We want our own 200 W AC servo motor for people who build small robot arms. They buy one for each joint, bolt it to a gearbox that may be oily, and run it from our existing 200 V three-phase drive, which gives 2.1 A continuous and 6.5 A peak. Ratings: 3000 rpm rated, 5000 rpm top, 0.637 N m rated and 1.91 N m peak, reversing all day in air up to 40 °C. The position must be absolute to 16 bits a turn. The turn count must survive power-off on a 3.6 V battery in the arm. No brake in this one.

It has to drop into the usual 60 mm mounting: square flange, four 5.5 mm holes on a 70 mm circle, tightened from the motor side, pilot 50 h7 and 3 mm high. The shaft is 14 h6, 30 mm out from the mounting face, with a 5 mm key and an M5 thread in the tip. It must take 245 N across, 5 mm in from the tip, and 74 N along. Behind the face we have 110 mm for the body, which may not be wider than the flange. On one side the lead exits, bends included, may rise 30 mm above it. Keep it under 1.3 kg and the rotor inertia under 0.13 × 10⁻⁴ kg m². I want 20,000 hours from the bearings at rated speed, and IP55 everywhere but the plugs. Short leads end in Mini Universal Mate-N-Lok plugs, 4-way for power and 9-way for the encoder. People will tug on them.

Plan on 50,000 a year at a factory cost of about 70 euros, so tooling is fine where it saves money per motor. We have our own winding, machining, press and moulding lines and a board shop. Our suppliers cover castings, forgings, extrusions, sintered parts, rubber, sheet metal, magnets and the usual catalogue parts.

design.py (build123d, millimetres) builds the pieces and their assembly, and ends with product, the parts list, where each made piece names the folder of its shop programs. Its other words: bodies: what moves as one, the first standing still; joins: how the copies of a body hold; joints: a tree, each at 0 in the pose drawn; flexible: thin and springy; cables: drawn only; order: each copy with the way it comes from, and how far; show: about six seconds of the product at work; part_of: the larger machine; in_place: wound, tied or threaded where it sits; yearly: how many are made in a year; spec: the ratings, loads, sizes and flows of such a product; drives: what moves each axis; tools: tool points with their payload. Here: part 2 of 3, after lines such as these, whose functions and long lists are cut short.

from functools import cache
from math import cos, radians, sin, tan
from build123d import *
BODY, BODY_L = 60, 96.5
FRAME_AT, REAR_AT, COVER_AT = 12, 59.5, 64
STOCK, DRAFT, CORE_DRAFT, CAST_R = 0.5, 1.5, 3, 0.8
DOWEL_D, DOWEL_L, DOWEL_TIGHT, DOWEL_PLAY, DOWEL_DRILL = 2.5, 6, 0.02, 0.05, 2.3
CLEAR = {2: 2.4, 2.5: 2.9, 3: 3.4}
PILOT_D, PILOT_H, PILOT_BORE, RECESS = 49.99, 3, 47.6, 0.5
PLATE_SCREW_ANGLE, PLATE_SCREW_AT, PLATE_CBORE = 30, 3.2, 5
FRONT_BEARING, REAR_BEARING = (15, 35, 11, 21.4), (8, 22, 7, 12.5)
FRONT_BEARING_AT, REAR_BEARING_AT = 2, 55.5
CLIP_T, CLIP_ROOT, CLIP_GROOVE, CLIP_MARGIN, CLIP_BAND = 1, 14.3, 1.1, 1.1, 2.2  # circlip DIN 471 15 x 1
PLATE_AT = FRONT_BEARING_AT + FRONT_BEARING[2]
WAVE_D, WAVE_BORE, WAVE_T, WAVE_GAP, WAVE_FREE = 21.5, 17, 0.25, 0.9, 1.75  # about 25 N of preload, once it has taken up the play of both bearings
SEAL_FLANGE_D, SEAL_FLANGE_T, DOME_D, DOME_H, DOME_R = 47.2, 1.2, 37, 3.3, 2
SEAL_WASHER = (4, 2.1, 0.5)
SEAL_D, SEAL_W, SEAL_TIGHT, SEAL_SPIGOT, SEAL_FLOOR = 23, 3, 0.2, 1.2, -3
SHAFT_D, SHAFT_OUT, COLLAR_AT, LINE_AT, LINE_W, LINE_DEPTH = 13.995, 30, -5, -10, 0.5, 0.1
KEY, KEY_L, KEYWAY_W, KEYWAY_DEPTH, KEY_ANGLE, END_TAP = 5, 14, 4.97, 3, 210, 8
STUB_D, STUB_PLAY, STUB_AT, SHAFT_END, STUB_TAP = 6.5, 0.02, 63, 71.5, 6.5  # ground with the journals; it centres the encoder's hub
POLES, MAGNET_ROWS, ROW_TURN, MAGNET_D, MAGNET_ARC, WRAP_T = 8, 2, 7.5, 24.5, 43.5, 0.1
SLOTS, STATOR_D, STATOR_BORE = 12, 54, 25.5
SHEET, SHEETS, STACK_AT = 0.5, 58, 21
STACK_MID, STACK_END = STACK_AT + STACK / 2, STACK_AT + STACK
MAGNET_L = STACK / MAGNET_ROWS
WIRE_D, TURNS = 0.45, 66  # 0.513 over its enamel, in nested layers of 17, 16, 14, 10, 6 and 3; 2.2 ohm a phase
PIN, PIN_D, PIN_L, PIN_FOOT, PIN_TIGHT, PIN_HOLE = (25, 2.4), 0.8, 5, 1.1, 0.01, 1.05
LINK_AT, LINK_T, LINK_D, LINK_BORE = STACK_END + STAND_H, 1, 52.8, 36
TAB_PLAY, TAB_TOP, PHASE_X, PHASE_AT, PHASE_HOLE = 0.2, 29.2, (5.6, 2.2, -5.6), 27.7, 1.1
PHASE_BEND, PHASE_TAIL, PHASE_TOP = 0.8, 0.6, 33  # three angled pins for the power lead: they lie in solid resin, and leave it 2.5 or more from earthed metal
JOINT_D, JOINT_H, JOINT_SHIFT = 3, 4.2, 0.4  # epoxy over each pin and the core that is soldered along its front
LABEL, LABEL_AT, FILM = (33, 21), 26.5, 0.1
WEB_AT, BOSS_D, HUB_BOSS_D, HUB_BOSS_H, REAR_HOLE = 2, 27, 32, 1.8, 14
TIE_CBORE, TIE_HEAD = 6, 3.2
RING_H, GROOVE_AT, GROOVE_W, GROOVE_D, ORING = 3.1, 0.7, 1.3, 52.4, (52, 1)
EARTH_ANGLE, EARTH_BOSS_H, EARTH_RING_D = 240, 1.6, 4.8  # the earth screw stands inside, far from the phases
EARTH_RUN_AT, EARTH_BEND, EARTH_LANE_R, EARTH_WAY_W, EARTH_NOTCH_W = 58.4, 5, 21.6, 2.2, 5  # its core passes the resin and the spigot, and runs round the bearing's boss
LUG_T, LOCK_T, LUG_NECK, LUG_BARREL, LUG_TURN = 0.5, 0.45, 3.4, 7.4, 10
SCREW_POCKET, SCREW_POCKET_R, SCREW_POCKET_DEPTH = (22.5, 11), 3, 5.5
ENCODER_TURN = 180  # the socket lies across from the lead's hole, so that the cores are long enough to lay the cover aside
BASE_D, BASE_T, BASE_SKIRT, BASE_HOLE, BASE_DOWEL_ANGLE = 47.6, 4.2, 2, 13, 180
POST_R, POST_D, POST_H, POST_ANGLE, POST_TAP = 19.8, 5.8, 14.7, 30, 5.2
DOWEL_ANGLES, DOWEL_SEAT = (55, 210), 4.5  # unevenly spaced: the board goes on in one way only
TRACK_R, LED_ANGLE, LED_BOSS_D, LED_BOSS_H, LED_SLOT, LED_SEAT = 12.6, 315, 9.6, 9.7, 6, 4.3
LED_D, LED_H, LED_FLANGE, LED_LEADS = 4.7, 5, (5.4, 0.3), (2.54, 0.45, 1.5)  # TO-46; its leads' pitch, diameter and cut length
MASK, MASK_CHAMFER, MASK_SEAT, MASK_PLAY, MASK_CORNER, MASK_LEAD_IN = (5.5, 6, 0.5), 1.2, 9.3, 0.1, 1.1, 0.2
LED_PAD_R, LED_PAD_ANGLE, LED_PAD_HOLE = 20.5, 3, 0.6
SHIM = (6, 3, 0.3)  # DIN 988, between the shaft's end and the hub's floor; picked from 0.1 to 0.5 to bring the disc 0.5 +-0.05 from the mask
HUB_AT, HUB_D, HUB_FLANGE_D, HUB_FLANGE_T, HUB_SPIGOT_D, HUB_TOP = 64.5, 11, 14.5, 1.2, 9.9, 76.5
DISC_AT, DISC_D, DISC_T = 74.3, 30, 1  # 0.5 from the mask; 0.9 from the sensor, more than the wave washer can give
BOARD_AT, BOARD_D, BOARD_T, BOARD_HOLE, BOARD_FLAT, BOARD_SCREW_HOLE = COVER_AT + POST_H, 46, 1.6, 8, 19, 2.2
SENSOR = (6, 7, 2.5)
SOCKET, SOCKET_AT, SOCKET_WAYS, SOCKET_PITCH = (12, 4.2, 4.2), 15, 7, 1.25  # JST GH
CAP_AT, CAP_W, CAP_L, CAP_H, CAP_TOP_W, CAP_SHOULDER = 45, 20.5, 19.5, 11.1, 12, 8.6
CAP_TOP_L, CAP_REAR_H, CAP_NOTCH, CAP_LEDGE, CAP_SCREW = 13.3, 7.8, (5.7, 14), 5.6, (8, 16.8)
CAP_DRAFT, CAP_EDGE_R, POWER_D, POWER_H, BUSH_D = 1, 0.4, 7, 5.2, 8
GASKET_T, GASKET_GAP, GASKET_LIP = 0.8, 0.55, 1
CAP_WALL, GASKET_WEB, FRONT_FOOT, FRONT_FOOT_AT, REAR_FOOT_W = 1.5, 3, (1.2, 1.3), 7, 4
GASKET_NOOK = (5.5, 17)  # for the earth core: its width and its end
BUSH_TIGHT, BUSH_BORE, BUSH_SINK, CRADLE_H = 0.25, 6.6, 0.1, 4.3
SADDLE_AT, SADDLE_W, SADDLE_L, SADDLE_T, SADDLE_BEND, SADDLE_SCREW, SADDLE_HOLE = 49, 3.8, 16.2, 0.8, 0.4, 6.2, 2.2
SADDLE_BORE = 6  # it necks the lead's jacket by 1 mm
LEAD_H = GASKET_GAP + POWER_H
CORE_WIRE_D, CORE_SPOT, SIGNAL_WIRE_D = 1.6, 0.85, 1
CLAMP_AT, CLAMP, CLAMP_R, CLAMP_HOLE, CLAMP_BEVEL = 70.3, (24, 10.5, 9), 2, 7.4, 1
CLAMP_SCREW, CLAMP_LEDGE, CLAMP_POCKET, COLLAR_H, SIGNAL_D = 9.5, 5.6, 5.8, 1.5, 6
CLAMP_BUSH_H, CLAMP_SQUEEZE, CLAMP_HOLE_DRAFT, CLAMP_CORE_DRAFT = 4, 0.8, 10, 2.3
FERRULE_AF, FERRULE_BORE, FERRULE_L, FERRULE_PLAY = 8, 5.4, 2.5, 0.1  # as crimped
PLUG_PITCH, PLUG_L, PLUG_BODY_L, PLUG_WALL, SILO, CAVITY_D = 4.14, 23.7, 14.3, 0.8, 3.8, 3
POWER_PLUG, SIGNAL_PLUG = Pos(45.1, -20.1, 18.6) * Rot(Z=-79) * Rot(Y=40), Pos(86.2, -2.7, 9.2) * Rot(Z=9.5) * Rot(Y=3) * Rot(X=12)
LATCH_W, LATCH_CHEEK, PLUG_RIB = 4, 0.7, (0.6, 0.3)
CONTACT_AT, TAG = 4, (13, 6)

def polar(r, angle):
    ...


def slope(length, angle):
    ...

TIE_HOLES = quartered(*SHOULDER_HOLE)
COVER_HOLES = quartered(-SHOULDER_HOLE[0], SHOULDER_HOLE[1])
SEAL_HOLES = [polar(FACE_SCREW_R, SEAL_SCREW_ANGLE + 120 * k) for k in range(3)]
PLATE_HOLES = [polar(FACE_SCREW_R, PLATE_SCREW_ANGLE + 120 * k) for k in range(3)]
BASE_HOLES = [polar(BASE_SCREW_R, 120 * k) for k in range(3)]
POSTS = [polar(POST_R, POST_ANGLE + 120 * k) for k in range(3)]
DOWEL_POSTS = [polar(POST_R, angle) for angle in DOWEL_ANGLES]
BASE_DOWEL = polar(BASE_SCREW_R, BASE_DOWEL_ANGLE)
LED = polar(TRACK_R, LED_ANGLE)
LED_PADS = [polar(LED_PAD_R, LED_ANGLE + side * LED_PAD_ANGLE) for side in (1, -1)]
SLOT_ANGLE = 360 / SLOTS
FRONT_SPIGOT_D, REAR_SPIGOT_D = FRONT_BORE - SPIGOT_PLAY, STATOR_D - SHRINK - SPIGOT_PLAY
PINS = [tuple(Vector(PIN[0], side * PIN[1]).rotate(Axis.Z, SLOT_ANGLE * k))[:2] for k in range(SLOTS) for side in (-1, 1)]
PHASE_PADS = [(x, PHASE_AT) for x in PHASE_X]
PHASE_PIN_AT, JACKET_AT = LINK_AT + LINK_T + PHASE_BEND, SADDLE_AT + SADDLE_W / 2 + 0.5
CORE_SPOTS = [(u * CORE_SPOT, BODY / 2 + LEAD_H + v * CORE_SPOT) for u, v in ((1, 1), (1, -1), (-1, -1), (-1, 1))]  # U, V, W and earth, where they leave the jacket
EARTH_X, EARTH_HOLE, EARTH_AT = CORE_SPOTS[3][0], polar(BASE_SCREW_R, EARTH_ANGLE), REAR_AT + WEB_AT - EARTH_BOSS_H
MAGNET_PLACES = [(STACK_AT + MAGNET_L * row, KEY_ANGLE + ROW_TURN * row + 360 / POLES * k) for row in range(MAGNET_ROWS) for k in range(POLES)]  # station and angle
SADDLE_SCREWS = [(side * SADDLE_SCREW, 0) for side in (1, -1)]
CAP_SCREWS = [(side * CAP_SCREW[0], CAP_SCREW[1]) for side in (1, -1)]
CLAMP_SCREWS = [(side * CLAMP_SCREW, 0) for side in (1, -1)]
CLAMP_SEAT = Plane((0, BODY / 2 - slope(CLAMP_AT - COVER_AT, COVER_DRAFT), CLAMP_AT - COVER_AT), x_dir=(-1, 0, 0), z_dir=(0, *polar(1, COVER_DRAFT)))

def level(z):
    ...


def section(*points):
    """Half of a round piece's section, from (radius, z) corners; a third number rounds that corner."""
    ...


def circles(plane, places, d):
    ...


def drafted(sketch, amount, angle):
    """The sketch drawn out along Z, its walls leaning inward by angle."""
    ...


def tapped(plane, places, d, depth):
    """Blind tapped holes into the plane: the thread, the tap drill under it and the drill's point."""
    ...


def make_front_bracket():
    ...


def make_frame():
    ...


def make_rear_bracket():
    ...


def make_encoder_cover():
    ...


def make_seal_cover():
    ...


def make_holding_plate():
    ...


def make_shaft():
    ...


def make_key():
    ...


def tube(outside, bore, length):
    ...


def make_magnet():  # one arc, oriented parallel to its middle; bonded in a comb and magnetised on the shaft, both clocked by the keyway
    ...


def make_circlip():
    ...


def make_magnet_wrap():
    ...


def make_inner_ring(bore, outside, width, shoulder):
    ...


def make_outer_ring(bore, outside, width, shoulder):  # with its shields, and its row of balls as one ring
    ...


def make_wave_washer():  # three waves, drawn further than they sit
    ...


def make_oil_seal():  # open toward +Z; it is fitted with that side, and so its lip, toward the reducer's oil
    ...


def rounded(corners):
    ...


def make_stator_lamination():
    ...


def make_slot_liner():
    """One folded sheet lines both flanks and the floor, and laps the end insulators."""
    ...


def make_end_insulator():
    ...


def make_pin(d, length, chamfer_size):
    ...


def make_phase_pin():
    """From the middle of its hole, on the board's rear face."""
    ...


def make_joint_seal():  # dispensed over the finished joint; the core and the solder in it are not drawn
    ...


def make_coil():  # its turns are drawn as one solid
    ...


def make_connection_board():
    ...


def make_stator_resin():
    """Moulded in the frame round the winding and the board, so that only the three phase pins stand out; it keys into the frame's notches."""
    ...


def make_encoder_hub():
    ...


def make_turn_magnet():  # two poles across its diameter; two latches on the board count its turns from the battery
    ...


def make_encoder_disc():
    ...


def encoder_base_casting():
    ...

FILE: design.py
def make_encoder_base():
    seat = HUB_BOSS_D / 2
    with BuildPart() as base:
        add(encoder_base_casting())
        revolve(section((0, -1), (BODY, -1), (BODY, 0), (seat + 0.3, 0), (seat, 0.3), (seat, BASE_SKIRT), (0, BASE_SKIRT)), Axis.Z, mode=Mode.SUBTRACT)
        split(bisect_by=level(POST_H), keep=Keep.BOTTOM)
        extrude(circles(level(LED_BOSS_H), [LED], LED_BOSS_D), amount=1, mode=Mode.SUBTRACT)
        with BuildSketch(level(MASK_SEAT)):  # pocket for the mask
            with PolarLocations(TRACK_R, 1, LED_ANGLE):
                RectangleRounded(MASK[0] + MASK_PLAY, MASK[1] + MASK_PLAY, MASK_CORNER)
        extrude(amount=1, mode=Mode.SUBTRACT)
        boss_top = base.faces().filter_by(Plane.XY).filter_by_position(Axis.Z, LED_BOSS_H - 0.01, LED_BOSS_H + 0.01)[0]
        chamfer(boss_top.inner_wires()[0].edges(), MASK_LEAD_IN)
        extrude(circles(Plane.XY, [LED], LED_D + 0.1), amount=MASK_SEAT, mode=Mode.SUBTRACT)
        with BuildSketch():  # the LED goes in from below, up to its flange; its tab and wires lie in this slot
            with PolarLocations(TRACK_R + BASE_D / 4, 1, LED_ANGLE):
                SlotCenterToCenter(BASE_D / 2, LED_SLOT)
        extrude(amount=LED_SEAT, mode=Mode.SUBTRACT)
        extrude(circles(Plane.XY, BASE_HOLES, CLEAR[2.5]), amount=BASE_T, mode=Mode.SUBTRACT)
        extrude(circles(Plane.XY, [BASE_DOWEL], DOWEL_D + 2 * DOWEL_PLAY), amount=BASE_T, mode=Mode.SUBTRACT)
        extrude(circles(level(POST_H), DOWEL_POSTS, DOWEL_D - DOWEL_TIGHT), amount=-DOWEL_SEAT, mode=Mode.SUBTRACT)
        extrude(circles(level(POST_H), DOWEL_POSTS, DOWEL_DRILL), amount=-DOWEL_SEAT - 1, mode=Mode.SUBTRACT)
        add(tapped(level(POST_H), POSTS, 2, POST_TAP), mode=Mode.SUBTRACT)
    return base.part


def make_encoder_led():
    """TO-46, from the top of its flange."""
    can, flange, top = LED_D / 2, LED_FLANGE[0] / 2, LED_H - LED_FLANGE[1]
    with BuildPart() as led:
        revolve(section((0, -LED_FLANGE[1]), (flange, -LED_FLANGE[1]), (flange, 0), (can, 0), (can, top - 1.5), (can - 0.4, top - 1.5), (can - 0.4, top, 1.4), (0, top)), Axis.Z)
        with Locations((flange, 0)):
            Box(2, 1, LED_FLANGE[1], align=(Align.CENTER, Align.CENTER, Align.MAX))
        extrude(circles(level(-LED_FLANGE[1]), [(0, side * LED_LEADS[0] / 2) for side in (1, -1)], LED_LEADS[1]), amount=-LED_LEADS[2])
    return led.part


def make_encoder_mask():
    with BuildPart() as mask:
        add(block(MASK))
        chamfer(mask.edges().filter_by(Axis.Z), MASK_CHAMFER)
    return mask.part


def block(size):
    with BuildPart() as part:
        Box(*size, align=(Align.CENTER, Align.CENTER, Align.MIN))
    return part.part


@cache
def board_outline():
    with BuildSketch() as outline:
        Circle(BOARD_D / 2)
        with Locations((0, BOARD_FLAT)):
            Rectangle(BOARD_D, BOARD_D, align=(Align.CENTER, Align.MIN), mode=Mode.SUBTRACT)
        Circle(BOARD_HOLE / 2, mode=Mode.SUBTRACT)
    return outline.sketch


def make_encoder_board():
    with BuildPart() as board:
        extrude(board_outline(), amount=BOARD_T)
        extrude(circles(Plane.XY, POSTS, BOARD_SCREW_HOLE), amount=BOARD_T, mode=Mode.SUBTRACT)
        extrude(circles(Plane.XY, DOWEL_POSTS, DOWEL_D + DOWEL_PLAY), amount=BOARD_T, mode=Mode.SUBTRACT)
        extrude(circles(Plane.XY, LED_PADS, LED_PAD_HOLE), amount=BOARD_T, mode=Mode.SUBTRACT)
    return board.part


def board_plug_section(play=0.0):
    with BuildSketch(Plane.XZ.offset(SOCKET[1] / 2 - 1)) as keyed:
        with Locations((0, SOCKET[2] / 2)):
            Rectangle(SOCKET_WAYS * SOCKET_PITCH + 1 + play, 2.4 + play)
        with Locations((0, SOCKET[2] / 2 + 1.2)):
            Rectangle(4 + play, 1 + play)
    return keyed.sketch


def make_board_socket():
    with BuildPart() as socket:
        add(block(SOCKET))
        extrude(board_plug_section(-0.02), amount=-SOCKET[1], mode=Mode.SUBTRACT)
    return socket.part


def make_board_plug():
    with BuildPart() as plug:
        extrude(board_plug_section(), amount=-SOCKET[1] - 0.5)
    return plug.part


# ---------------------------------------------------------------- lead exits and leads


def cap_notches(z, wall=0.0):
    with BuildSketch(level(z)) as notches:
        with Locations(*[(side * (CAP_NOTCH[0] + 5), CAP_NOTCH[1] + 5) for side in (1, -1)]):
            RectangleRounded(10 + 2 * wall, 10 + 2 * wall, 1.5 + wall)
    return notches.sketch


def cap_body(wall=0.0):
    """The cap from outside, or with a wall the room inside it. Its origin is the middle of its lower front edge."""
    side_slope, rear_slope = (CAP_H - CAP_SHOULDER) / (CAP_W - CAP_TOP_W) * 2, (CAP_H - CAP_REAR_H) / (CAP_L - CAP_TOP_L)
    with BuildPart() as body:
        with BuildSketch():
            with Locations((0, CAP_L / 2)):
                RectangleRounded(CAP_W - 2 * wall, CAP_L - 2 * wall, 0.8)
        extrude(amount=CAP_H - wall, taper=CAP_DRAFT)
        for side in (1, -1):
            split(bisect_by=Plane((side * CAP_TOP_W / 2, 0, CAP_H), z_dir=(side * side_slope, 0, 1)).offset(-wall), keep=Keep.BOTTOM)
        split(bisect_by=Plane((0, CAP_TOP_L, CAP_H), z_dir=(0, rear_slope, 1)).offset(-wall), keep=Keep.BOTTOM)
    return body.part


@cache
def cap_room():
    with BuildPart() as room:
        add(cap_body(CAP_WALL))
        fillet(room.edges().filter_by(lambda edge: edge.bounding_box().min.Z > CAP_LEDGE), CAP_EDGE_R)
        extrude(cap_notches(CAP_H, CAP_WALL), amount=-CAP_H, taper=CAP_DRAFT, mode=Mode.SUBTRACT)
    return room.part


def arch(y, width, foot, axis):
    """Across the lead at y: round about the lead's axis, with drafted sides down to foot."""
    spread = width / 2 + slope(axis - foot, CAP_DRAFT)
    with BuildSketch(Plane.XZ.offset(-y)) as outline:
        with BuildLine():
            Polyline((width / 2, axis), (spread, foot), (-spread, foot), (-width / 2, axis))
            ThreePointArc((-width / 2, axis), (0, axis + width / 2), (width / 2, axis))
        make_face()
    return outline.sketch


def cap_doorway():  # open under the lead, so that the cap comes down over it when it is soldered and clamped
    return extrude(arch(-1, BUSH_D, 0, POWER_H), amount=CAP_WALL + 2, dir=(0, 1, 0), mode=Mode.PRIVATE)


def make_lead_cap():
    window, rib = CAP_W / 2 + GASKET_LIP - GASKET_WEB - 0.1, CAP_SHOULDER + 0.25
    with BuildPart() as cap:
        add(cap_body())
        fillet(cap.edges().filter_by(lambda edge: edge.bounding_box().min.Z > CAP_LEDGE), CAP_EDGE_R)
        extrude(cap_notches(CAP_H), amount=CAP_LEDGE - CAP_H, taper=CAP_DRAFT, mode=Mode.SUBTRACT)
        add(cap_room(), mode=Mode.SUBTRACT)
        add(cap_doorway(), mode=Mode.SUBTRACT)
        # Four feet set the gasket's squeeze. The rear ones stand behind the screws, which so press the front ones down as well
        with BuildSketch(level(rib)):
            with Locations(*[(side * (window + 0.2), FRONT_FOOT_AT) for side in (1, -1)]):
                Rectangle(2 * FRONT_FOOT[0] + 0.4, FRONT_FOOT[1])
        extrude(amount=-rib, taper=CAP_DRAFT / 2)
        with BuildSketch():
            with Locations(*[(side * (window - FRONT_FOOT[0] / 2 + 0.05), FRONT_FOOT_AT) for side in (1, -1)]):
                Rectangle(FRONT_FOOT[0] - 0.1, FRONT_FOOT[1] - 0.2)
            with Locations(*CAP_SCREWS):
                Rectangle(REAR_FOOT_W, COVER_AT - CAP_AT - CAP_SCREW[1], align=(Align.CENTER, Align.MIN))
        extrude(amount=-GASKET_GAP, taper=CORE_DRAFT)
        extrude(circles(level(-GASKET_GAP), CAP_SCREWS, CLEAR[2]), amount=CAP_H, mode=Mode.SUBTRACT)
    return cap.part


def gasket_corners():
    """The outline and the window of the cap's gasket. It stops short of the rear screws, where the die would leave too thin a web"""
    side, ledge, nook, end = CAP_W / 2 + GASKET_LIP, CAP_SCREW[1] - 1.2, GASKET_NOOK[0] / 2, GASKET_NOOK[1]
    outer = [(side, -GASKET_LIP, 2), (side, ledge, 0.5), (nook + GASKET_WEB, ledge, 0.5), (nook + GASKET_WEB, end + GASKET_WEB, 0.5)]
    window = [(side - GASKET_WEB, GASKET_WEB - GASKET_LIP, 0.5), (side - GASKET_WEB, ledge - GASKET_WEB, 0.5), (nook, ledge - GASKET_WEB, 0.5), (nook, end, 0.5)]
    return [half + [(-x, y, r) for x, y, r in half[::-1]] for half in (outer, window)]


def make_cap_gasket():
    outer, window = gasket_corners()
    with BuildPart() as gasket:
        extrude(rounded(outer), amount=GASKET_T)
        extrude(rounded(window), amount=GASKET_T, mode=Mode.SUBTRACT)
    return gasket.part


def make_power_bush():
    """From the saddle's front edge: a neck that shuts the cap's doorway, and a cradle under the saddle."""
    neck = SADDLE_AT - SADDLE_W / 2 - CAP_AT - BUSH_SINK
    with BuildPart() as bush:
        extrude(arch(0, BUSH_D + BUSH_TIGHT, GASKET_GAP, LEAD_H), amount=neck, dir=(0, -1, 0))
        extrude(circles(Plane.XZ, [(0, LEAD_H)], BUSH_BORE), amount=neck, mode=Mode.SUBTRACT)
        with BuildSketch(Plane.XZ):
            Rectangle(SADDLE_BORE, CRADLE_H, align=(Align.CENTER, Align.MIN))
            with Locations((0, LEAD_H)):
                Circle(SADDLE_BORE / 2, mode=Mode.SUBTRACT)
        extrude(amount=-SADDLE_W)
    return bush.part


def make_lead_saddle():  # screwed to the frame, it takes the lead's pull, push, twist and lift
    inner, outer = SADDLE_BORE / 2, SADDLE_BORE / 2 + SADDLE_T
    with BuildPart() as saddle:
        with BuildSketch(Plane.XZ) as strap:
            with BuildLine():
                Polyline((outer, LEAD_H), (outer, SADDLE_T), (SADDLE_L / 2, SADDLE_T), (SADDLE_L / 2, 0), (inner, 0), (inner, LEAD_H))
                mirror(about=Plane.YZ)
                for r in (inner, outer):
                    ThreePointArc((r, LEAD_H), (0, LEAD_H + r), (-r, LEAD_H))
            make_face()
            for x, z, r in ((outer, SADDLE_T, SADDLE_BEND), (inner, 0, SADDLE_BEND + SADDLE_T)):
                fillet([strap.vertices().sort_by_distance((side * x, z, 0))[0] for side in (1, -1)], r)
        extrude(amount=SADDLE_W / 2, both=True)
        extrude(circles(Plane.XY, SADDLE_SCREWS, SADDLE_HOLE), amount=SADDLE_T, mode=Mode.SUBTRACT)
    return saddle.part


def hexagon(z, across):
    with BuildSketch(level(z)) as outline:
        RegularPolygon(across / 2, 6, major_radius=False)
        fillet(outline.vertices(), 0.6)
    return outline.sketch


def make_ferrule():  # crimped into the encoder lead's jacket; the clamp's hexagon takes its twist, and the clamp's lip its pull
    with BuildPart() as ferrule:
        extrude(hexagon(0, FERRULE_AF), amount=FERRULE_L)
        Hole(FERRULE_BORE / 2)
    return ferrule.part


def clamp_pocket():
    depth = CLAMP_BUSH_H + FERRULE_L
    return drafted(hexagon(0, FERRULE_AF + FERRULE_PLAY + 2 * slope(depth, CLAMP_CORE_DRAFT)), depth, CLAMP_CORE_DRAFT)


def make_lead_clamp():
    with BuildPart() as clamp:
        with BuildSketch():
            RectangleRounded(CLAMP[0], CLAMP[1], CLAMP_R)
        extrude(amount=CLAMP[2], taper=DRAFT)
        fillet(clamp.faces().sort_by(Axis.Z)[-1].edges(), 0.6)
        split(bisect_by=Plane((0, slope(CLAMP[2], DRAFT) + CLAMP_BEVEL - CLAMP[1] / 2, CLAMP[2]), z_dir=(0, -1, 1)), keep=Keep.BOTTOM)
        with BuildSketch(level(CLAMP[2])):
            with Locations(*[(side * (CLAMP_SCREW + 3), 0) for side in (1, -1)]):
                SlotCenterToCenter(6, CLAMP_POCKET)
        extrude(amount=CLAMP_LEDGE - CLAMP[2], taper=CORE_DRAFT, mode=Mode.SUBTRACT)
        extrude(circles(level(CLAMP[2]), [(0, 0)], CLAMP_HOLE), amount=-CLAMP[2] / 2, taper=CLAMP_HOLE_DRAFT, mode=Mode.SUBTRACT)
        add(clamp_pocket(), mode=Mode.SUBTRACT)  # for the ferrule, which squeezes the bush onto the cover and the lead
        extrude(circles(Plane.XY, CLAMP_SCREWS, CLEAR[2.5] + 0.3), amount=CLAMP_LEDGE, taper=2.5, mode=Mode.SUBTRACT)
    return clamp.part


def make_signal_bush():
    return tube(BUSH_D, SIGNAL_D, CLAMP_BUSH_H + CLAMP_SQUEEZE)


BARREL_R = CORE_WIRE_D / 2 + 0.4


def make_earth_lug():
    mouth = Plane((LUG_BARREL, 0, BARREL_R), z_dir=(-1, 0, 0))
    with BuildPart() as lug:
        with BuildSketch():
            Circle(EARTH_RING_D / 2)
            Rectangle(LUG_NECK + 1, 2, align=(Align.MIN, Align.CENTER))
            Circle(2.7 / 2, mode=Mode.SUBTRACT)
        extrude(amount=LUG_T)
        extrude(circles(mouth, [(0, 0)], 2 * BARREL_R - 0.1), amount=LUG_BARREL - LUG_NECK)
        extrude(circles(mouth, [(0, 0)], CORE_WIRE_D), amount=LUG_BARREL - LUG_NECK, mode=Mode.SUBTRACT)
    return lug.part


def cavities(ways):
    steps = [(k - (ways - 1) / 2) * PLUG_PITCH for k in range(ways)]
    return [(y, z) for z in steps[::-1] for y in steps]


def plug_side(ways):
    return ways * PLUG_PITCH + 2 * PLUG_WALL


def make_plug(ways):
    """A plug housing of ways x ways, along X from its wire end, with its latch on top."""
    side = plug_side(ways)
    top = side / 2
    with BuildPart() as plug:
        with BuildSketch(Plane.YZ):
            RectangleRounded(side, side, 0.4)
        extrude(amount=PLUG_BODY_L)
        with BuildSketch(Plane.YZ):
            RectangleRounded(side, side + 1.2, 0.4)
        extrude(amount=1)
        with BuildSketch(Plane.YZ):
            with Locations(*cavities(ways)):
                RectangleRounded(SILO, SILO, 0.5)
        extrude(amount=PLUG_L)
        with BuildSketch(Plane.YZ):  # a rib along one edge marks the first way
            with Locations((0.5 - top, top)):
                Rectangle(*PLUG_RIB, align=Align.MIN)
        extrude(amount=PLUG_BODY_L)
        with BuildSketch(Plane.XZ):  # the latch rocks on its foot: hook in front, thumb ridge behind
            Polygon((12.8, top), (14, top), (14, top + 0.6), (18.4, top + 2.1), (18.4, top + 0.7), (19.2, top + 0.7), (20, top + 2.2), (19.5, top + 3), (8, top + 3.2),
                    (7.8, top + 3.7), (6.8, top + 3.7), (6.8, top + 2.6), (12.8, top + 0.6), align=None)
        extrude(amount=LATCH_W / 2, both=True)
        with BuildSketch(Plane.XZ):  # hollow between its cheeks
            Polygon((8.4, top + 3.3), (13.4, top + 1.5), (18, top + 3.3), align=None)
        extrude(amount=LATCH_W / 2 - LATCH_CHEEK, both=True, mode=Mode.SUBTRACT)
        extrude(circles(Plane.YZ, cavities(ways), CAVITY_D), amount=PLUG_L, mode=Mode.SUBTRACT)
    return plug.part


def make_contact():
    with BuildPart() as contact:
        revolve(section((1, 0), (1.2, 0), (1.2, 5), (CAVITY_D / 2, 6), (CAVITY_D / 2, 9), (0.65, 10), (0.65, 17.5), (0.3, 18.5), (0, 18.5), (0, 4), (1, 4)), Axis.Z)
    return contact.part


def make_sleeve(jacket, bundle, length, neck, bead=0.0):
    """Shrunk over a jacket's end and the wires that leave it."""
    wall, outer, inner = 0.6, jacket / 2, bundle / 2
    with BuildPart() as sleeve:
        revolve(section((outer, 0), (outer + wall, 0), (outer + wall, length - neck - 2, 2), (inner + wall, length - neck + 0.5, 2), (inner + wall, length), (inner, length),
                        (inner, length - neck), (outer, length - neck - 2.5)), Axis.Z)
        if bead:  # its lining of glue, pressed out at the jacket's end
            revolve(section((outer, -bead), (outer + wall + 0.1, -bead, 0.4), (outer + wall + 0.1, 0.1), (outer, 0.1)), Axis.Z)
    return sleeve.part


def make_label(size):
    with BuildPart() as label:
        with BuildSketch():
            RectangleRounded(*size, min(size) / 14)
        extrude(amount=FILM)
    return label.part


# ---------------------------------------------------------------- standard parts


def make_socket_screw(d, length):  # ISO 4762
    head, key = {2: (3.8, 1.5), 2.5: (4.5, 2), 3: (5.5, 2.5)}[d]
    with BuildPart() as screw:
        revolve(section((0, -length), (0.38 * d, -length), (d / 2, 0.12 * d - length), (d / 2, 0), (head / 2, 0), (head / 2, 0.9 * d), (head / 2 - 0.08 * d, d), (0, d)), Axis.Z)
        with BuildSketch(level(d)):
            RegularPolygon(key / 2, 6, major_radius=False)
        extrude(amount=-0.55 * d, mode=Mode.SUBTRACT)
    return screw.part


def make_pan_screw(d, length):  # ISO 7045
    head, high = {2: (4, 1.6), 2.5: (5, 2.1), 3: (5.6, 2.4)}[d]
    with BuildPart() as screw:
        revolve(section((0, -length), (0.38 * d, -length), (d / 2, 0.12 * d - length), (d / 2, 0), (head / 2, 0), (head / 2, high, 0.55 * high), (0, high)), Axis.Z)
        with BuildSketch(level(high)):
            Rectangle(1.15 * d, 0.3 * d)
            Rectangle(0.3 * d, 1.15 * d)
        extrude(amount=-0.55 * high, mode=Mode.SUBTRACT)
    return screw.part


def make_button_screw(d, length):  # ISO 7380
    head, high, key = {2.5: (4.7, 1.4, 1.5)}[d]
    with BuildPart() as screw:
        revolve(section((0, -length), (0.38 * d, -length), (d / 2, 0.12 * d - length), (d / 2, 0), (head / 2, 0), (head / 2, 0.4 * high, 0.2 * high), (0.2 * head, high), (0, high)), Axis.Z)
        with BuildSketch(level(high)):
            RegularPolygon(key / 2, 6, major_radius=False)
        extrude(amount=-0.4 * d, mode=Mode.SUBTRACT)
    return screw.part


def make_spring_washer():  # drawn flat, as it is when tightened
    with BuildPart() as washer:
        add(tube(*SEAL_WASHER))
        Box(SEAL_WASHER[0], 0.2, SEAL_WASHER[2], align=(Align.MIN, Align.CENTER, Align.MIN), mode=Mode.SUBTRACT)
    return washer.part


def make_lock_washer():  # drawn flat and without its ribs
    return tube(4.8, 2.7, LOCK_T)


def make_oring():
    with BuildPart() as ring:
        Torus((ORING[0] + ORING[1]) / 2, ORING[1] / 2)
    return ring.part


# ---------------------------------------------------------------- places

MOTOR = Plane((0, 0, BODY / 2), x_dir=(-1, 0, 0), z_dir=(0, 1, 0)).location


def at(station, x=0.0, y=0.0):
    return MOTOR * Pos(x, y, station)


def encoder(station, x=0.0, y=0.0):
    return MOTOR * Rot(Z=ENCODER_TURN) * Pos(x, y, station)


def world(place, *point):
    return list((place * Pos(*point)).position)


def along(start, end):
    return Plane(start, z_dir=Vector(end) - Vector(start)).location


FORWARD = Rot(Y=180)
CAP = Pos(0, CAP_AT, BODY + GASKET_GAP)
SADDLE = Pos(0, SADDLE_AT, BODY)
CLAMP_PLACE = at(COVER_AT) * CLAMP_SEAT.location
LUG = at(EARTH_AT, *EARTH_HOLE) * Rot(Z=EARTH_ANGLE - 90 - LUG_TURN) * Rot(X=180)
LED_PLACE = encoder(COVER_AT + LED_SEAT, *LED) * Rot(Z=LED_ANGLE)
SOCKET_PLACE = encoder(BOARD_AT + BOARD_T, 0, SOCKET_AT)
POWER_SLEEVE, POWER_SLEEVE_L = along((36, 34, 12.8), (38.5, 7.8, 20)), 26
SIGNAL_SLEEVE, SIGNAL_SLEEVE_L = along((60.7, 9.6, 16), (70, -10.2, 14)), 22
POWER_PINS = cavities(2)
SIGNAL_PINS = cavities(3)[:7]

if __name__ == "__main__":
    lamination, liner, insulator, coil = make_stator_lamination(), make_slot_liner(), make_end_insulator(), make_coil()
    contact, tag, pin, dowel, saddle_screw = make_contact(), make_label(TAG), make_pin(PIN_D, PIN_L, 0.2), make_pin(DOWEL_D, DOWEL_L, 0.25), make_socket_screw(2, 4)
    tie_screw, cover_screw, plate_screw, base_screw = make_socket_screw(3, 55), make_pan_screw(3, 30), make_socket_screw(2.5, 12), make_socket_screw(2.5, 8)
    seal_screw, board_screw, cap_screw, clamp_screw = make_pan_screw(2, 6), make_pan_screw(2, 6), make_pan_screw(2, 10), make_pan_screw(2.5, 10)
    cap_washer, collar, spring_washer = tube(4, 2.2, 0.5), tube(5, 2.7, COLLAR_H), make_spring_washer()
    magnet, phase_pin, joint_seal = make_magnet(), make_phase_pin(), make_joint_seal()
    assembly = Compound(children=[
        at(0) * make_front_bracket(),  # Front bracket-1
        at(FRAME_AT) * make_frame(),  # Frame-1
        at(REAR_AT) * make_rear_bracket(),  # Rear bracket-1
        at(COVER_AT) * make_encoder_cover(),  # Encoder cover-1
        at(RECESS) * make_seal_cover(),  # Seal cover-1

        at(RECESS + SEAL_FLOOR + SEAL_W) * FORWARD * make_oil_seal(),  # Oil seal-1
        at(PLATE_AT) * make_holding_plate(),  # Holding plate-1
        at(0) * Rot(Z=KEY_ANGLE) * make_shaft(),  # Shaft-1
        at(-SHAFT_OUT) * Rot(Z=KEY_ANGLE) * Pos(SHAFT_D / 2 - KEYWAY_DEPTH, 0, 0) * make_key(),  # Key-1
        *[at(station) * Rot(Z=angle) * magnet for station, angle in MAGNET_PLACES],  # Magnet
        at(FRONT_BEARING_AT - CLIP_T) * make_circlip(),  # Circlip-1
        at(STACK_AT) * make_magnet_wrap(),  # Magnet wrap-1
        at(FRONT_BEARING_AT) * make_inner_ring(*FRONT_BEARING),  # Front bearing inner ring-1
        at(FRONT_BEARING_AT) * make_outer_ring(*FRONT_BEARING),  # Front bearing outer ring-1
        at(REAR_BEARING_AT) * make_inner_ring(*REAR_BEARING),  # Rear bearing inner ring-1
        at(REAR_BEARING_AT) * make_outer_ring(*REAR_BEARING),  # Rear bearing outer ring-1
        at(REAR_BEARING_AT + REAR_BEARING[2] + (WAVE_GAP - WAVE_FREE) / 2) * make_wave_washer(),  # Wave washer-1
        *[at(STACK_AT + SHEET * k) * lamination for k in range(SHEETS)],  # Stator lamination
        *[at(STACK_MID) * Rot(Z=SLOT_ANGLE * k) * liner for k in range(SLOTS)],  # Slot liner
        at(STACK_AT) * Rot(X=180) * insulator,  # End insulator-1
        at(STACK_END) * insulator,  # End insulator-2
        *[at(STACK_END + PIN_FOOT, *p) * pin for p in PINS],  # Terminal pin
        *[at(STACK_MID) * Rot(Z=SLOT_ANGLE * k) * coil for k in range(SLOTS)],  # Stator coil
        at(LINK_AT) * make_connection_board(),  # Connection board-1
        *[at(LINK_AT + LINK_T, *pad) * phase_pin for pad in PHASE_PADS],  # Phase pin
        at(0) * make_stator_resin(),  # Stator resin-1
        *[Pos(-x, PHASE_PIN_AT - JOINT_SHIFT, BODY) * joint_seal for x in PHASE_X],  # Joint seal
        at(COVER_AT + GROOVE_AT + GROOVE_W / 2) * make_oring(),  # Cover O-ring-1
        encoder(COVER_AT) * make_encoder_base(),  # Encoder base-1
        encoder(REAR_AT + WEB_AT, *BASE_DOWEL) * dowel,  # Dowel-1
        encoder(BOARD_AT - DOWEL_SEAT, *DOWEL_POSTS[0]) * dowel,  # Dowel-2
        encoder(BOARD_AT - DOWEL_SEAT, *DOWEL_POSTS[1]) * dowel,  # Dowel-3
        LED_PLACE * make_encoder_led(),  # Encoder LED-1
        encoder(COVER_AT + MASK_SEAT, *LED) * Rot(Z=LED_ANGLE) * make_encoder_mask(),  # Encoder mask-1
        at(SHAFT_END) * tube(*SHIM),  # Hub shim-1
        at(HUB_AT) * make_encoder_hub(),  # Encoder hub-1
        at(DISC_AT) * make_encoder_disc(),  # Encoder disc-1
        at(DISC_AT + DISC_T) * make_turn_magnet(),  # Turn magnet-1
        encoder(BOARD_AT) * make_encoder_board(),  # Encoder board-1
        encoder(BOARD_AT - SENSOR[2], *LED) * Rot(Z=LED_ANGLE) * block(SENSOR),  # Encoder sensor-1
        SOCKET_PLACE * make_board_socket(),  # Board socket-1
        SOCKET_PLACE * make_board_plug(),  # Board plug-1
        CAP * make_lead_cap(),  # Lead cap-1
        Pos(0, CAP_AT, BODY) * make_cap_gasket(),  # Cap gasket-1
        SADDLE * Pos(0, -SADDLE_W / 2, 0) * make_power_bush(),  # Power lead bush-1
        SADDLE * make_lead_saddle(),  # Lead saddle-1
        CLAMP_PLACE * Pos(0, 0, CLAMP_BUSH_H) * make_ferrule(),  # Encoder lead ferrule-1
        CLAMP_PLACE * make_lead_clamp(),  # Lead clamp-1
        CLAMP_PLACE * Pos(0, 0, -CLAMP_SQUEEZE / 2) * make_signal_bush(),  # Encoder lead bush-1
        LUG * make_earth_lug(),  # Earth lug-1
        POWER_SLEEVE * make_sleeve(POWER_D, 4.8, POWER_SLEEVE_L, 9, 0.7),  # Power lead sleeve-1
        SIGNAL_SLEEVE * make_sleeve(SIGNAL_D, 3.8, SIGNAL_SLEEVE_L, 7),  # Encoder lead sleeve-1
        POWER_PLUG * Rot(X=180) * make_plug(2),  # Power plug-1
        SIGNAL_PLUG * make_plug(3),  # Encoder plug-1
        *[POWER_PLUG * Pos(CONTACT_AT, *p) * Rot(Y=90) * contact for p in POWER_PINS],  # Power contact
        *[SIGNAL_PLUG * Pos(CONTACT_AT, *p) * Rot(Y=90) * contact for p in SIGNAL_PINS],  # Encoder contact
        Pos(0, LABEL_AT, BODY) * make_label(LABEL),  # Rating label-1
        POWER_PLUG * Pos(PLUG_BODY_L / 2 + 0.5, plug_side(2) / 2, 0) * Rot(X=-90) * tag,  # Plug tag-1
        SIGNAL_PLUG * Pos(PLUG_BODY_L / 2 + 0.5, -plug_side(3) / 2, 3.4) * Rot(X=90) * tag,  # Plug tag-2
        *[at(COVER_AT - TIE_HEAD, *p) * tie_screw for p in TIE_HOLES],  # Tie screw
        *[at(BODY_L - SCREW_POCKET_DEPTH, *p) * cover_screw for p in COVER_HOLES],  # Cover screw
        *[at(PLATE_SCREW_AT, *p) * FORWARD * plate_screw for p in PLATE_HOLES],  # Plate screw
        *[at(RECESS - SEAL_FLANGE_T, *p) * FORWARD * spring_washer for p in SEAL_HOLES],  # Seal cover washer
        *[at(RECESS - SEAL_FLANGE_T - SEAL_WASHER[2], *p) * FORWARD * seal_screw for p in SEAL_HOLES],  # Seal cover screw
        *[encoder(COVER_AT + BASE_T, *p) * base_screw for p in BASE_HOLES],  # Base screw
        *[encoder(BOARD_AT + BOARD_T, *p) * board_screw for p in POSTS],  # Board screw
        at(HUB_TOP) * make_socket_screw(3, 10),  # Hub screw-1
        LUG * Pos(0, 0, LUG_T) * make_lock_washer(),  # Earth washer-1
        LUG * Pos(0, 0, LUG_T + LOCK_T) * make_button_screw(2.5, 4),  # Earth screw-1
        *[SADDLE * Pos(*p, SADDLE_T) * saddle_screw for p in SADDLE_SCREWS],  # Saddle screw
        *[CAP * Pos(*p, CAP_LEDGE) * cap_washer for p in CAP_SCREWS],  # Cap washer
        *[CAP * Pos(*p, CAP_LEDGE + 0.5) * cap_screw for p in CAP_SCREWS],  # Cap screw
        *[CLAMP_PLACE * Pos(*p, CLAMP_LEDGE) * collar for p in CLAMP_SCREWS],  # Clamp collar
        *[CLAMP_PLACE * Pos(*p, CLAMP_LEDGE + COLLAR_H) * clamp_screw for p in CLAMP_SCREWS],  # Clamp screw
    ])


def copies(name, count):
    return [f"{name}-{k + 1}" for k in range(count)]


def cable(d, finish, points, fixed=None):
    """A cable on the housing through points. It runs on smoothly at each, but for those whose number stands in fixed with a direction."""
    p = [Vector(q) for q in points]
    ways = [p[1] - p[0], *[(b - a).normalized() + (c - b).normalized() for a, b, c in zip(p, p[1:], p[2:])], p[-1] - p[-2]]
    for k, way in (fixed or {}).items():
        ways[k] = Vector(way)
    return {"d": d, "finish": finish, "through": [["housing", list(q), list(w.normalized())] for q, w in zip(p, ways)]}


def heading(place, axis):
    return list(Vector(world(place, *axis)) - place.position)


FRONT, REAR, UP, DOWN = [0, -1, 0], [0, 1, 0], [0, 0, 1], [0, 0, -1]
power_lead = cable(POWER_D, "#2a2a32 plastic", [
    (0, JACKET_AT, BODY + LEAD_H), world(CAP, 0, -0.5, POWER_H), (-0.2, 38.2, 67.3), (-1.6, 33.8, 71.3), (-4.3, 33.6, 76), (-7, 37, 79.4), (-8.8, 42.4, 79.6), (-11.5, 49, 75.6),
    (-18, 58.5, 67.5), (-28.5, 69, 57.5), (-36.5, 77, 41), (-37, 86, 22), (-28, 98, 8.5), (-10, 105, 4), (11, 103.5, 3.8), (23.8, 92.5, 4.2), (28.6, 79, 5.4), (32, 65, 7.2), (34.6, 48.5, 9.9),
    world(POWER_SLEEVE, 0, 0, 0), world(POWER_SLEEVE, 0, 0, 14)], {1: FRONT, -2: heading(POWER_SLEEVE, (0, 0, 1))})
signal_lead = cable(SIGNAL_D, "#2a2a32 plastic", [
    world(CLAMP_PLACE, 0, 0, -2.5), world(CLAMP_PLACE, 0, 0, CLAMP[2] - 1), (-2, 70, 74.6), (-7.3, 70, 79.1), (-14.7, 71, 81), (-22, 73.8, 79.4), (-26.3, 79.6, 74.6), (-26.5, 86.5, 67),
    (-25, 94.5, 58.5), (-16, 103, 49), (4, 106, 41), (20, 104.5, 35.5), (31.5, 99, 30), (37, 89.5, 24), (43.3, 76.5, 18.3), (48, 57.8, 16), (51.4, 39.5, 16.2), (55.9, 21.5, 16.4),
    world(SIGNAL_SLEEVE, 0, 0, 0), world(SIGNAL_SLEEVE, 0, 0, 12)], {1: heading(CLAMP_PLACE, UP), -2: heading(SIGNAL_SLEEVE, (0, 0, 1))})


def plug_wire(d, colour, sleeve, length, spot, between, plug, pin):
    """One core, from inside its sleeve to its contact."""
    return cable(d, f"{colour} plastic", [world(sleeve, *spot, length - 8), world(sleeve, *spot, length - 1), *between, world(plug, 0.5, *pin), world(plug, CONTACT_AT + 3.5, *pin)],
                 {1: heading(sleeve, (0, 0, 1)), -2: heading(plug, (1, 0, 0))})


PHASE_COLOURS = ("#d8343a", "white", "#1f55b5")
SIGNAL_COLOURS = ("#35b0e0", "#35b0e0", "#e0c860", "#e8d080", "#c82830", "grey", "#f07830")
power_wires = [plug_wire(CORE_WIRE_D, colour, POWER_SLEEVE, POWER_SLEEVE_L, spot, between, POWER_PLUG, POWER_PINS[pin]) for colour, spot, between, pin in (
    (PHASE_COLOURS[0], polar(1.35, 315), [(40.6, -6.5, 19.4)], 3), (PHASE_COLOURS[1], polar(1.35, 225), [(38, -6.5, 19.2)], 2),
    (PHASE_COLOURS[2], polar(1.35, 45), [(42.6, -9.5, 21.6)], 1), ("#2f9a2a", polar(1.35, 135), [(38.2, -8, 22.2)], 0))]
signal_wires = [plug_wire(SIGNAL_WIRE_D, colour, SIGNAL_SLEEVE, SIGNAL_SLEEVE_L, spot, between, SIGNAL_PLUG, pin) for colour, pin, (spot, between) in zip(SIGNAL_COLOURS, SIGNAL_PINS, (
    (polar(1.25, 60), [(75.5, -12.6, 15.4), (80.5, -8.6, 15)]), (polar(1.25, 0), [(75, -11.4, 12.6), (80.5, -5.6, 12.8)]),
    ((0, 0), [(74.6, -11.6, 11), (79.5, -2.6, 11)]), (polar(1.25, 120), [(74.6, -14, 11.8), (80.5, -10.6, 9.8)]),
    (polar(1.25, 240), [(73.6, -12, 9.4), (79.5, -5, 8.6)]), (polar(1.25, 300), [(73.4, -10, 8.4), (78.5, -0.6, 7.6)]),
    (polar(1.25, 180), [(73.6, -14.4, 9.6), (79, -10.6, 6.2)])))]


def phase_wire(colour, spot, x):
    """A phase core comes along in the jacket, and turns in one arc to the top of its pin."""
    arc = Edge.make_tangent_arc(world(at(JACKET_AT), *spot), REAR, world(at(PHASE_PIN_AT), x, PHASE_TOP))
    return cable(CORE_WIRE_D, f"{colour} plastic", [world(at(CAP_AT - 1), *spot), arc @ 0, arc @ 0.5, arc @ 1], {1: REAR, 2: arc % 0.5, 3: arc % 1})


phase_wires = [phase_wire(*core) for core in zip(PHASE_COLOURS, CORE_SPOTS, PHASE_X)]
# The earth core is 70 long with 10 of slack, the phase cores 6 to 9 with 1: if the lead is torn out, the earth goes last
EARTH_RUN, BARREL = at(EARTH_RUN_AT), LUG * Pos(LUG_BARREL, 0, BARREL_R)
earth_wire = cable(CORE_WIRE_D, "#2f9a2a plastic", [
    world(at(CAP_AT - 1), *CORE_SPOTS[3]), world(at(EARTH_RUN_AT - EARTH_BEND), *CORE_SPOTS[3]), world(EARTH_RUN, EARTH_X, CORE_SPOTS[3][1] - EARTH_BEND),
    world(EARTH_RUN, EARTH_X, REAR_SPIGOT_D / 2 - 1), *[world(EARTH_RUN, *polar(EARTH_LANE_R, angle)) for angle in (103, 133, 163, 193)], world(BARREL, 0, 0, 0),
    world(BARREL, LUG_NECK - LUG_BARREL + 0.5, 0, 0)], {1: REAR, 2: DOWN, 3: DOWN, 4: heading(MOTOR, (*polar(1, 103 + 90), 0)), -2: heading(BARREL, (-1, 0, 0))})
WIRE_LANE, WIRE_BEND = 24.4, 3.5
board_wires = [cable(SIGNAL_WIRE_D, f"{colour} plastic", [
    world(at(CLAMP_AT), -0.6 * x, BODY / 2 - 2, k % 2 - 0.5), world(at(CLAMP_AT + 4), -x, WIRE_LANE), world(at(BOARD_AT + 4), -x, WIRE_LANE), world(at(BOARD_AT + 12), -x, SOCKET_AT),
    world(SOCKET_PLACE, x, 4.2, SOCKET[2] / 2 + 2 * WIRE_BEND), world(SOCKET_PLACE, x, 4.2 + WIRE_BEND, SOCKET[2] / 2 + WIRE_BEND), world(SOCKET_PLACE, x, 4.2, SOCKET[2] / 2),
    world(SOCKET_PLACE, x, 3.6, SOCKET[2] / 2)], {0: DOWN, 1: REAR, 2: REAR, 3: DOWN, 4: DOWN, 5: FRONT, 6: UP})
    for k, colour in enumerate(SIGNAL_COLOURS) for x in [(3 - k) * SOCKET_PITCH]]
led_leads = [cable(0.5, f"{colour} plastic", [world(LED_PLACE, LED_LEADS[1] / 2, side * LED_LEADS[0] / 2, -1.2), world(LED_PLACE, LED_PAD_R - TRACK_R - 2.5, side * LED_LEADS[0] / 2, -1.2),
                                              world(encoder(COVER_AT + LED_SEAT + 1.3), *pad), world(encoder(BOARD_AT), *pad)], {1: heading(LED_PLACE, (1, 0, 0)), 2: REAR})
             for colour, side, pad in zip(("black", "#c82830"), (1, -1), LED_PADS)]

STEEL, BLACK_STEEL, GLOSS, MATT, NYLON = "zinc steel", "blackened steel", "#26262e paint", "#2c2c33 plastic", "#f6ecd9 plastic"
OLIVE = "#7d7468 paint"
PLUG_4, PLUG_9 = "AMP Mini Universal Mate-N-Lok plug 172167-1, 4 ways, with crimp pins, 600 V 9 A", "AMP Mini Universal Mate-N-Lok plug 172169-1, 9 ways, with crimp pins"
LAMINATIONS, LINERS, COILS, TERMINALS = copies("Stator lamination", SHEETS), copies("Slot liner", SLOTS), copies("Stator coil", SLOTS), copies("Terminal pin", len(PINS))
MAGNETS, PHASE_PINS, JOINT_SEALS = copies("Magnet", len(MAGNET_PLACES)), copies("Phase pin", len(PHASE_X)), copies("Joint seal", len(PHASE_X))
POWER_CONTACTS, SIGNAL_CONTACTS = copies("Power contact", len(POWER_PINS)), copies("Encoder contact", len(SIGNAL_PINS))


def made(folder, material, finish):
    return {"folder": folder, "material": material, "finish": finish}


def put(names, way=None, travel=20):
    step = {"put": [names] if isinstance(names, str) else names}
    return {**step, "from": way, "travel": travel} if way else step


def stacked(group, sheets):
    return {"group": group, "steps": [put(sheets[0]), *[put(sheet, REAR, 3) for sheet in sheets[1:]]]}


def outward(angle):
    return heading(MOTOR, (*polar(1, angle), 0))


product = {
    "name": "AC servo motor 200 W, 60 mm flange",
    "yearly": 50000,
    "pieces": {
        "Front bracket": made("front_bracket", "aluminium A380", "aluminium"),
        "Frame": made("frame", "aluminium 6063-T6", GLOSS),
        "Rear bracket": made("rear_bracket", "aluminium A380", GLOSS),
        "Encoder cover": made("encoder_cover", "aluminium A380", GLOSS),
        "Seal cover": made("seal_cover", "aluminium A380", "#2e2e35 paint"),
        "Holding plate": made("holding_plate", "structural steel S355", STEEL),
        "Shaft": made("shaft", "steel C45", "steel"),
        "Stator lamination": made("stator_lamination", "electrical steel M400-50A", "steel"),
        "End insulator": made("end_insulator", "PBT-GF30 V0", "#e8e2cf plastic"),
        "Stator resin": made("stator_resin", "bakelite", "#26262e plastic"),
        "Connection board": made("connection_board", "FR4", "green"),
        "Encoder base": made("encoder_base", "aluminium A380", "aluminium"),
        "Encoder hub": made("encoder_hub", "aluminium 6061-T6", "aluminium"),
        "Encoder board": made("encoder_board", "FR4", "green"),
        "Lead cap": made("lead_cap", "PBT-GF30 V0", MATT),
        "Cap gasket": made("cap_gasket", "foam", "black rubber"),
        "Lead clamp": made("lead_clamp", "zinc", GLOSS),
        "Power lead bush": made("power_lead_bush", "rubber NBR", "black rubber"),
        "Lead saddle": made("lead_saddle", "steel DC01", STEEL),
        "Encoder lead ferrule": {"bought": "hexagon crimp ferrule for a 6 lead, 8 across flats, tinned", "finish": "tin", "material": "brass", "grams": 0.7},
        "Encoder lead bush": {"bought": "rubber cable bush 6 x 8 x 4.8", "finish": "black rubber", "material": "rubber NBR", "grams": 0.13},
        "Stator coil": {"bought": f"enamelled copper winding wire {WIRE_D}, grade 2, class F, {TURNS} turns", "finish": "copper", "material": "copper", "grams": 7.6},
        "Slot liner": {"bought": "aramid slot insulation paper 0.2, class H, creased", "finish": "#efe6c4 plastic", "material": "aramid paper", "grams": 0.2},
        "Terminal pin": {"bought": "bobbin terminal pin 0.8 x 5, tinned, with a knurled foot", "finish": "tin", "material": "phosphor bronze", "grams": 0.02},
        "Phase pin": {"bought": "right-angle solder pin 0.8, tinned", "finish": "tin", "material": "phosphor bronze", "grams": 0.03},
        "Joint seal": {"bought": "non-slumping epoxy potting resin, class F, room cure", "finish": "black plastic", "material": "epoxy resin", "grams": 0.04},
        "Magnet": {"bought": f"sintered NdFeB arc magnet N42SH, {MAGNET_D} outside, 2.9 thick, {MAGNET_L} long, {MAGNET_ARC} degrees", "finish": "nickel", "material": "NdFeB", "grams": 2.6},
        "Magnet wrap": {"bought": "glass fibre banding tape 0.1", "finish": "#d9d2a6 plastic", "material": "glass fibre tape", "grams": 0.4},
        "Turn magnet": {"bought": "bonded NdFeB ring magnet 14 x 10 x 1, magnetised across its diameter", "finish": "black plastic", "material": "NdFeB", "grams": 0.45},
        "Circlip": {"bought": "circlip DIN 471 15 x 1", "finish": BLACK_STEEL, "material": "spring steel", "grams": 0.67, "flexible": True},
        "Dowel": {"bought": "ISO2338 2.5x6"},
        "Key": {"bought": "parallel key DIN 6885 B 5 x 5 x 14", "finish": "steel", "material": "steel C45", "grams": 2.7},
        "Front bearing inner ring": {"bought": "BEARING 6202"},
        "Front bearing outer ring": {"bought": "BEARING 6202"},
        "Rear bearing inner ring": {"bought": "BEARING 608"},
        "Rear bearing outer ring": {"bought": "BEARING 608"},
        "Wave washer": {"bought": f"wave spring washer {WAVE_D} x {WAVE_BORE} x {WAVE_T}, {WAVE_FREE} high, for bearing preload", "finish": BLACK_STEEL, "material": "spring steel", "grams": 0.27, "flexible": True},
        "Oil seal": {"bought": "radial shaft seal G 15 x 23 x 3, NBR", "finish": "black rubber", "material": "rubber NBR", "grams": 1.5},
        "Cover O-ring": {"bought": "ORING 52x1", "material": "rubber NBR"},
        "Encoder disc": {"bought": "absolute encoder code disc, chrome on glass, 30 x 10.5 x 1, nonius of 256, 255 and 240 lines", "finish": "chrome", "material": "glass", "grams": 1.5},
        "Hub shim": {"bought": "shim ring DIN 988 3 x 6 x 0.3", "finish": "steel", "material": "steel", "grams": 0.05},
        "Encoder mask": {"bought": "encoder slit mask, chrome on glass", "finish": "clear", "material": "glass", "grams": 0.05},
        "Encoder LED": {"bought": "infrared LED 850 nm 20 mA, TO-46 can with lens, isolated case, to 125 C", "finish": "brass", "material": "steel", "grams": 0.3},
        "Encoder sensor": {"bought": "optical encoder photodiode array with amplifiers, 3 tracks, 3.3 V, to 125 C", "finish": "black plastic", "material": "epoxy", "grams": 0.3},
        "Board socket": {"bought": "JST GH header SM07B-GHS-TB", "finish": NYLON, "material": "PA6", "grams": 0.3},
        "Board plug": {"bought": "JST GH plug GHR-07V-S", "finish": "#e09030 plastic", "material": "PA6", "grams": 0.2},
        "Earth lug": {"bought": "crimp ring terminal 0.5-2.5, narrow, tinned", "finish": "tin", "material": "copper", "grams": 0.15},
        "Power lead sleeve": {"bought": "heat-shrink sleeve 9.5, 26 long", "finish": "#3a3a40 rubber", "material": "rubber", "grams": 0.4},
        "Encoder lead sleeve": {"bought": "heat-shrink sleeve 8, 22 long", "finish": "#3a3a40 rubber", "material": "rubber", "grams": 0.3},
        "Power plug": {"bought": PLUG_4, "finish": NYLON, "material": "PA6", "grams": 1.5},
        "Power contact": {"bought": PLUG_4, "finish": "tin", "material": "brass", "grams": 0.2},
        "Encoder plug": {"bought": PLUG_9, "finish": NYLON, "material": "PA6", "grams": 3},
        "Encoder contact": {"bought": PLUG_9, "finish": "tin", "material": "brass", "grams": 0.2},
        "Rating label": {"bought": "self-adhesive polyester label 33 x 21", "finish": "white plastic", "material": "PET", "grams": 0.1},
        "Plug tag": {"bought": "self-adhesive polyester label 13 x 6", "finish": "white plastic", "material": "PET", "grams": 0.01},
        "Tie screw": {"bought": "ISO4762 M3x55", "finish": BLACK_STEEL},
        "Cover screw": {"bought": "ISO7045 M3x30", "finish": BLACK_STEEL},
        "Plate screw": {"bought": "ISO4762 M2.5x12", "finish": BLACK_STEEL},
        "Seal cover screw": {"bought": "ISO7045 M2x6", "finish": BLACK_STEEL},
        "Seal cover washer": {"bought": "split spring washer 2.1 x 4 x 0.5, captive on its screw", "finish": BLACK_STEEL, "material": "spring steel", "grams": 0.03},
        "Base screw": {"bought": "ISO4762 M2.5x8", "finish": STEEL},
        "Board screw": {"bought": "ISO7045 M2x6", "finish": STEEL},
        "Hub screw": {"bought": "ISO4762 M3x10", "finish": STEEL},
        "Earth screw": {"bought": "ISO7380 M2.5x4", "finish": STEEL},
        "Earth washer": {"bought": "ribbed lock washer 2.7 x 4.8 x 0.45, captive on its screw", "finish": STEEL, "material": "spring steel", "grams": 0.04},
        "Saddle screw": {"bought": "ISO4762 M2x4", "finish": STEEL},
        "Cap screw": {"bought": "ISO7045 M2x10", "finish": OLIVE},
        "Clamp screw": {"bought": "ISO7045 M2.5x10", "finish": OLIVE},
        "Cap washer": {"bought": "small washer 2.2 x 4 x 0.5, captive on its screw", "finish": STEEL, "material": "steel", "grams": 0.04},
        "Clamp collar": {"bought": "spacer washer 2.7 x 5 x 1.5, captive on its screw", "finish": STEEL, "material": "steel", "grams": 0.16},
    },
    "bodies": {
        "housing": ["Front bracket-1"],
        "rotor": ["Shaft-1", "Key-1", *MAGNETS, "Magnet wrap-1", "Front bearing inner ring-1", "Circlip-1", "Rear bearing inner ring-1", "Encoder hub-1", "Encoder disc-1", "Turn magnet-1",
                  "Hub shim-1", "Hub screw-1"],
    },
    "joins": [
        *[[a, b, "glue"] for a, b in zip(LAMINATIONS, LAMINATIONS[1:])],  # bonding varnish on the strip
        *[[sheet, "Frame-1", "press"] for sheet in LAMINATIONS],  # the frame is shrunk on
        *[[coil, insulator, "tie"] for coil in COILS for insulator in copies("End insulator", 2)],
        *[[pin, "End insulator-2", "press"] for pin in TERMINALS],
        *[[pin, other, "solder"] for k, pin in enumerate(TERMINALS) for other in (COILS[k // 2], "Connection board-1")],
        ["Stator resin-1", "Frame-1", "overmould"],
        *[[pin, "Connection board-1", "solder"] for pin in PHASE_PINS], *[[seal, "Stator resin-1", "glue"] for seal in JOINT_SEALS],
        *[[magnet, other, "glue"] for magnet in MAGNETS for other in ("Shaft-1", "Magnet wrap-1")], ["Circlip-1", "Shaft-1", "snap"],
        ["Dowel-1", "Rear bracket-1", "press"], ["Dowel-2", "Encoder base-1", "press"], ["Dowel-3", "Encoder base-1", "press"],
        ["Key-1", "Shaft-1", "press"],
        ["Front bearing inner ring-1", "Shaft-1", "press"], ["Rear bearing inner ring-1", "Shaft-1", "press"], ["Oil seal-1", "Seal cover-1", "press"],
        ["Hub screw-1", "Shaft-1", "glue"],  # thread locker, since the shaft reverses; at 0.8 N m
        *[[screw, "Holding plate-1", "glue"] for screw in copies("Plate screw", 3)],  # thread locker, at 0.3 N m
        ["Encoder disc-1", "Encoder hub-1", "glue"], ["Turn magnet-1", "Encoder disc-1", "glue"], ["Encoder LED-1", "Encoder base-1", "glue"], ["Encoder mask-1", "Encoder base-1", "glue"],
        ["Encoder sensor-1", "Encoder board-1", "solder"], ["Board socket-1", "Encoder board-1", "solder"],
        ["Board plug-1", "Board socket-1", "press"],  # it slides in and latches; the latch is not drawn
        ["Rating label-1", "Frame-1", "glue"], ["Plug tag-1", "Power plug-1", "glue"], ["Plug tag-2", "Encoder plug-1", "glue"],
    ],
    "joints": [{"name": "shaft", "type": "hinge", "on": "housing", "moves": "rotor", "at": [0, 0, BODY / 2], "axis": FRONT}],
    "drives": [{"joint": "shaft", "by": ["Stator coil-1", "Magnet-1"], "rated": 0.637, "peak": 1.91, "speed": 30000, "brake": False}],
    "tools": [{"on": "Shaft-1", "at": [0, -SHAFT_OUT, BODY / 2], "payload_kg": 25}],
    # Supply, from a separate servo drive that holds the fuses and whose stop circuit cuts the phases:
    #   200 V three-phase, 2.1 A rated and 6.5 A peak: power plug, power lead, phase pins, connection board, four coils a phase in star; earth to its own screw
    #   5 V, 0.15 A, and a 3.6 V battery for the turn count: encoder plug, encoder lead, board plug, encoder board; two wires feed its LED
    #     On the battery only the controller, asleep, and two turn latches are fed: about 10 uA. LED, sensor and line driver hang on the 5 V alone.
    #   Position: RS-485 pair in the encoder lead. The motor has no brake, fan or temperature sensor.
    "cables": [power_lead, signal_lead, *power_wires, *signal_wires, *phase_wires, earth_wire, *board_wires, *led_leads],

    # The stator is moulded without its lead. The earth core is screwed to the loose rear bracket and laid in its notch; the bracket brings it into the resin's groove.
    # When the motor is closed, the phase cores are soldered to their pins from above and sealed. Bush and gasket are threaded on from the plug's end.
    # The shim is picked with a depth gauge, from the mask to the shaft's end; the hub slides off by hand to change it.
    # Clamp, ferrule, bush and cover are threaded on the encoder lead first. The rotor is balanced on its necks before the bearings go on.
    # At the final test the encoder stores its offset to the poles, the phases of its tracks and its error against a master encoder.
    # The earth screw's seat is masked against paint. Sealant lies on the metal joint faces and over the plate screws' heads, and is not drawn
    "order": [
        stacked("stack", LAMINATIONS),  # in the die's chute
        {"group": "pinned insulator", "steps": [put("End insulator-2"), put(TERMINALS, REAR, 8)]},
        {"group": "pinned board", "steps": [put("Connection board-1"), put(PHASE_PINS, REAR, 5)]},
        {"group": "wound core", "steps": [put("@stack"), put(LINERS, REAR, 35), put("End insulator-1", FRONT, 8), put("@pinned insulator", REAR, 8),
                                          *[{"put": [coil], "in_place": "wound"} for coil in COILS], put("@pinned board", REAR, 8)]},  # wound by a needle through the open slots
        {"group": "stator", "steps": [put("Frame-1"), put("@wound core", REAR, 50), {"put": ["Stator resin-1"], "in_place": "poured"}]},
        {"group": "rotor", "steps": [put("Shaft-1"), *[put(magnet, outward(angle), 8) for magnet, (_, angle) in zip(MAGNETS, MAGNET_PLACES)],
                                     {"put": ["Magnet wrap-1"], "in_place": "wound"},
                                     put(["Front bearing inner ring-1", "Front bearing outer ring-1"], FRONT, 50), put("Circlip-1", FRONT, 40),
                                     put(["Rear bearing inner ring-1", "Rear bearing outer ring-1"], REAR, 25)]},
        {"group": "rear end", "steps": [put("Rear bracket-1"), put("Dowel-1", REAR, 10), *[put(name, FRONT, 15) for name in ("Earth lug-1", "Earth washer-1", "Earth screw-1", "Wave washer-1")]]},
        {"group": "seal", "steps": [put("Seal cover-1"), put("Oil seal-1", REAR, 10)]},
        {"group": "light source", "steps": [put("Encoder base-1"), put("Encoder LED-1", FRONT, 15), put("Encoder mask-1", REAR, 10), put(["Dowel-2", "Dowel-3"], REAR, 10)]},
        {"group": "code wheel", "steps": [put("Encoder hub-1"), put("Encoder disc-1", REAR, 8), put("Turn magnet-1", REAR, 8)]},
        {"group": "electronics", "steps": [put("Encoder board-1"), put("Encoder sensor-1", FRONT, 8), put("Board socket-1", REAR, 8)]},
        {"group": "power connector", "steps": [put("Power plug-1"), put(POWER_CONTACTS, heading(POWER_PLUG, (-1, 0, 0)), 25), put("Plug tag-1", heading(POWER_PLUG, (0, 1, 0)), 5)]},
        {"group": "encoder connector", "steps": [put("Encoder plug-1"), put(SIGNAL_CONTACTS, heading(SIGNAL_PLUG, (-1, 0, 0)), 25), put("Plug tag-2", heading(SIGNAL_PLUG, (0, -1, 0)), 5)]},
        put("Front bracket-1"), put("@rotor", REAR, 50), put("Holding plate-1", REAR, 65), put(copies("Plate screw", 3), FRONT, 40),
        put("@stator", REAR, 65), put("@rear end", REAR, 25), put(copies("Tie screw", 4), REAR, 60),
        put("@seal", FRONT, 40), put(copies("Seal cover washer", 3), FRONT, 10), put(copies("Seal cover screw", 3), FRONT, 30),
        *[{"put": [seal], "in_place": "poured"} for seal in JOINT_SEALS],
        put("Cap gasket-1", UP, 15), put("Power lead bush-1", UP, 15), put("Lead saddle-1", UP, 15), put(copies("Saddle screw", 2), UP, 15),
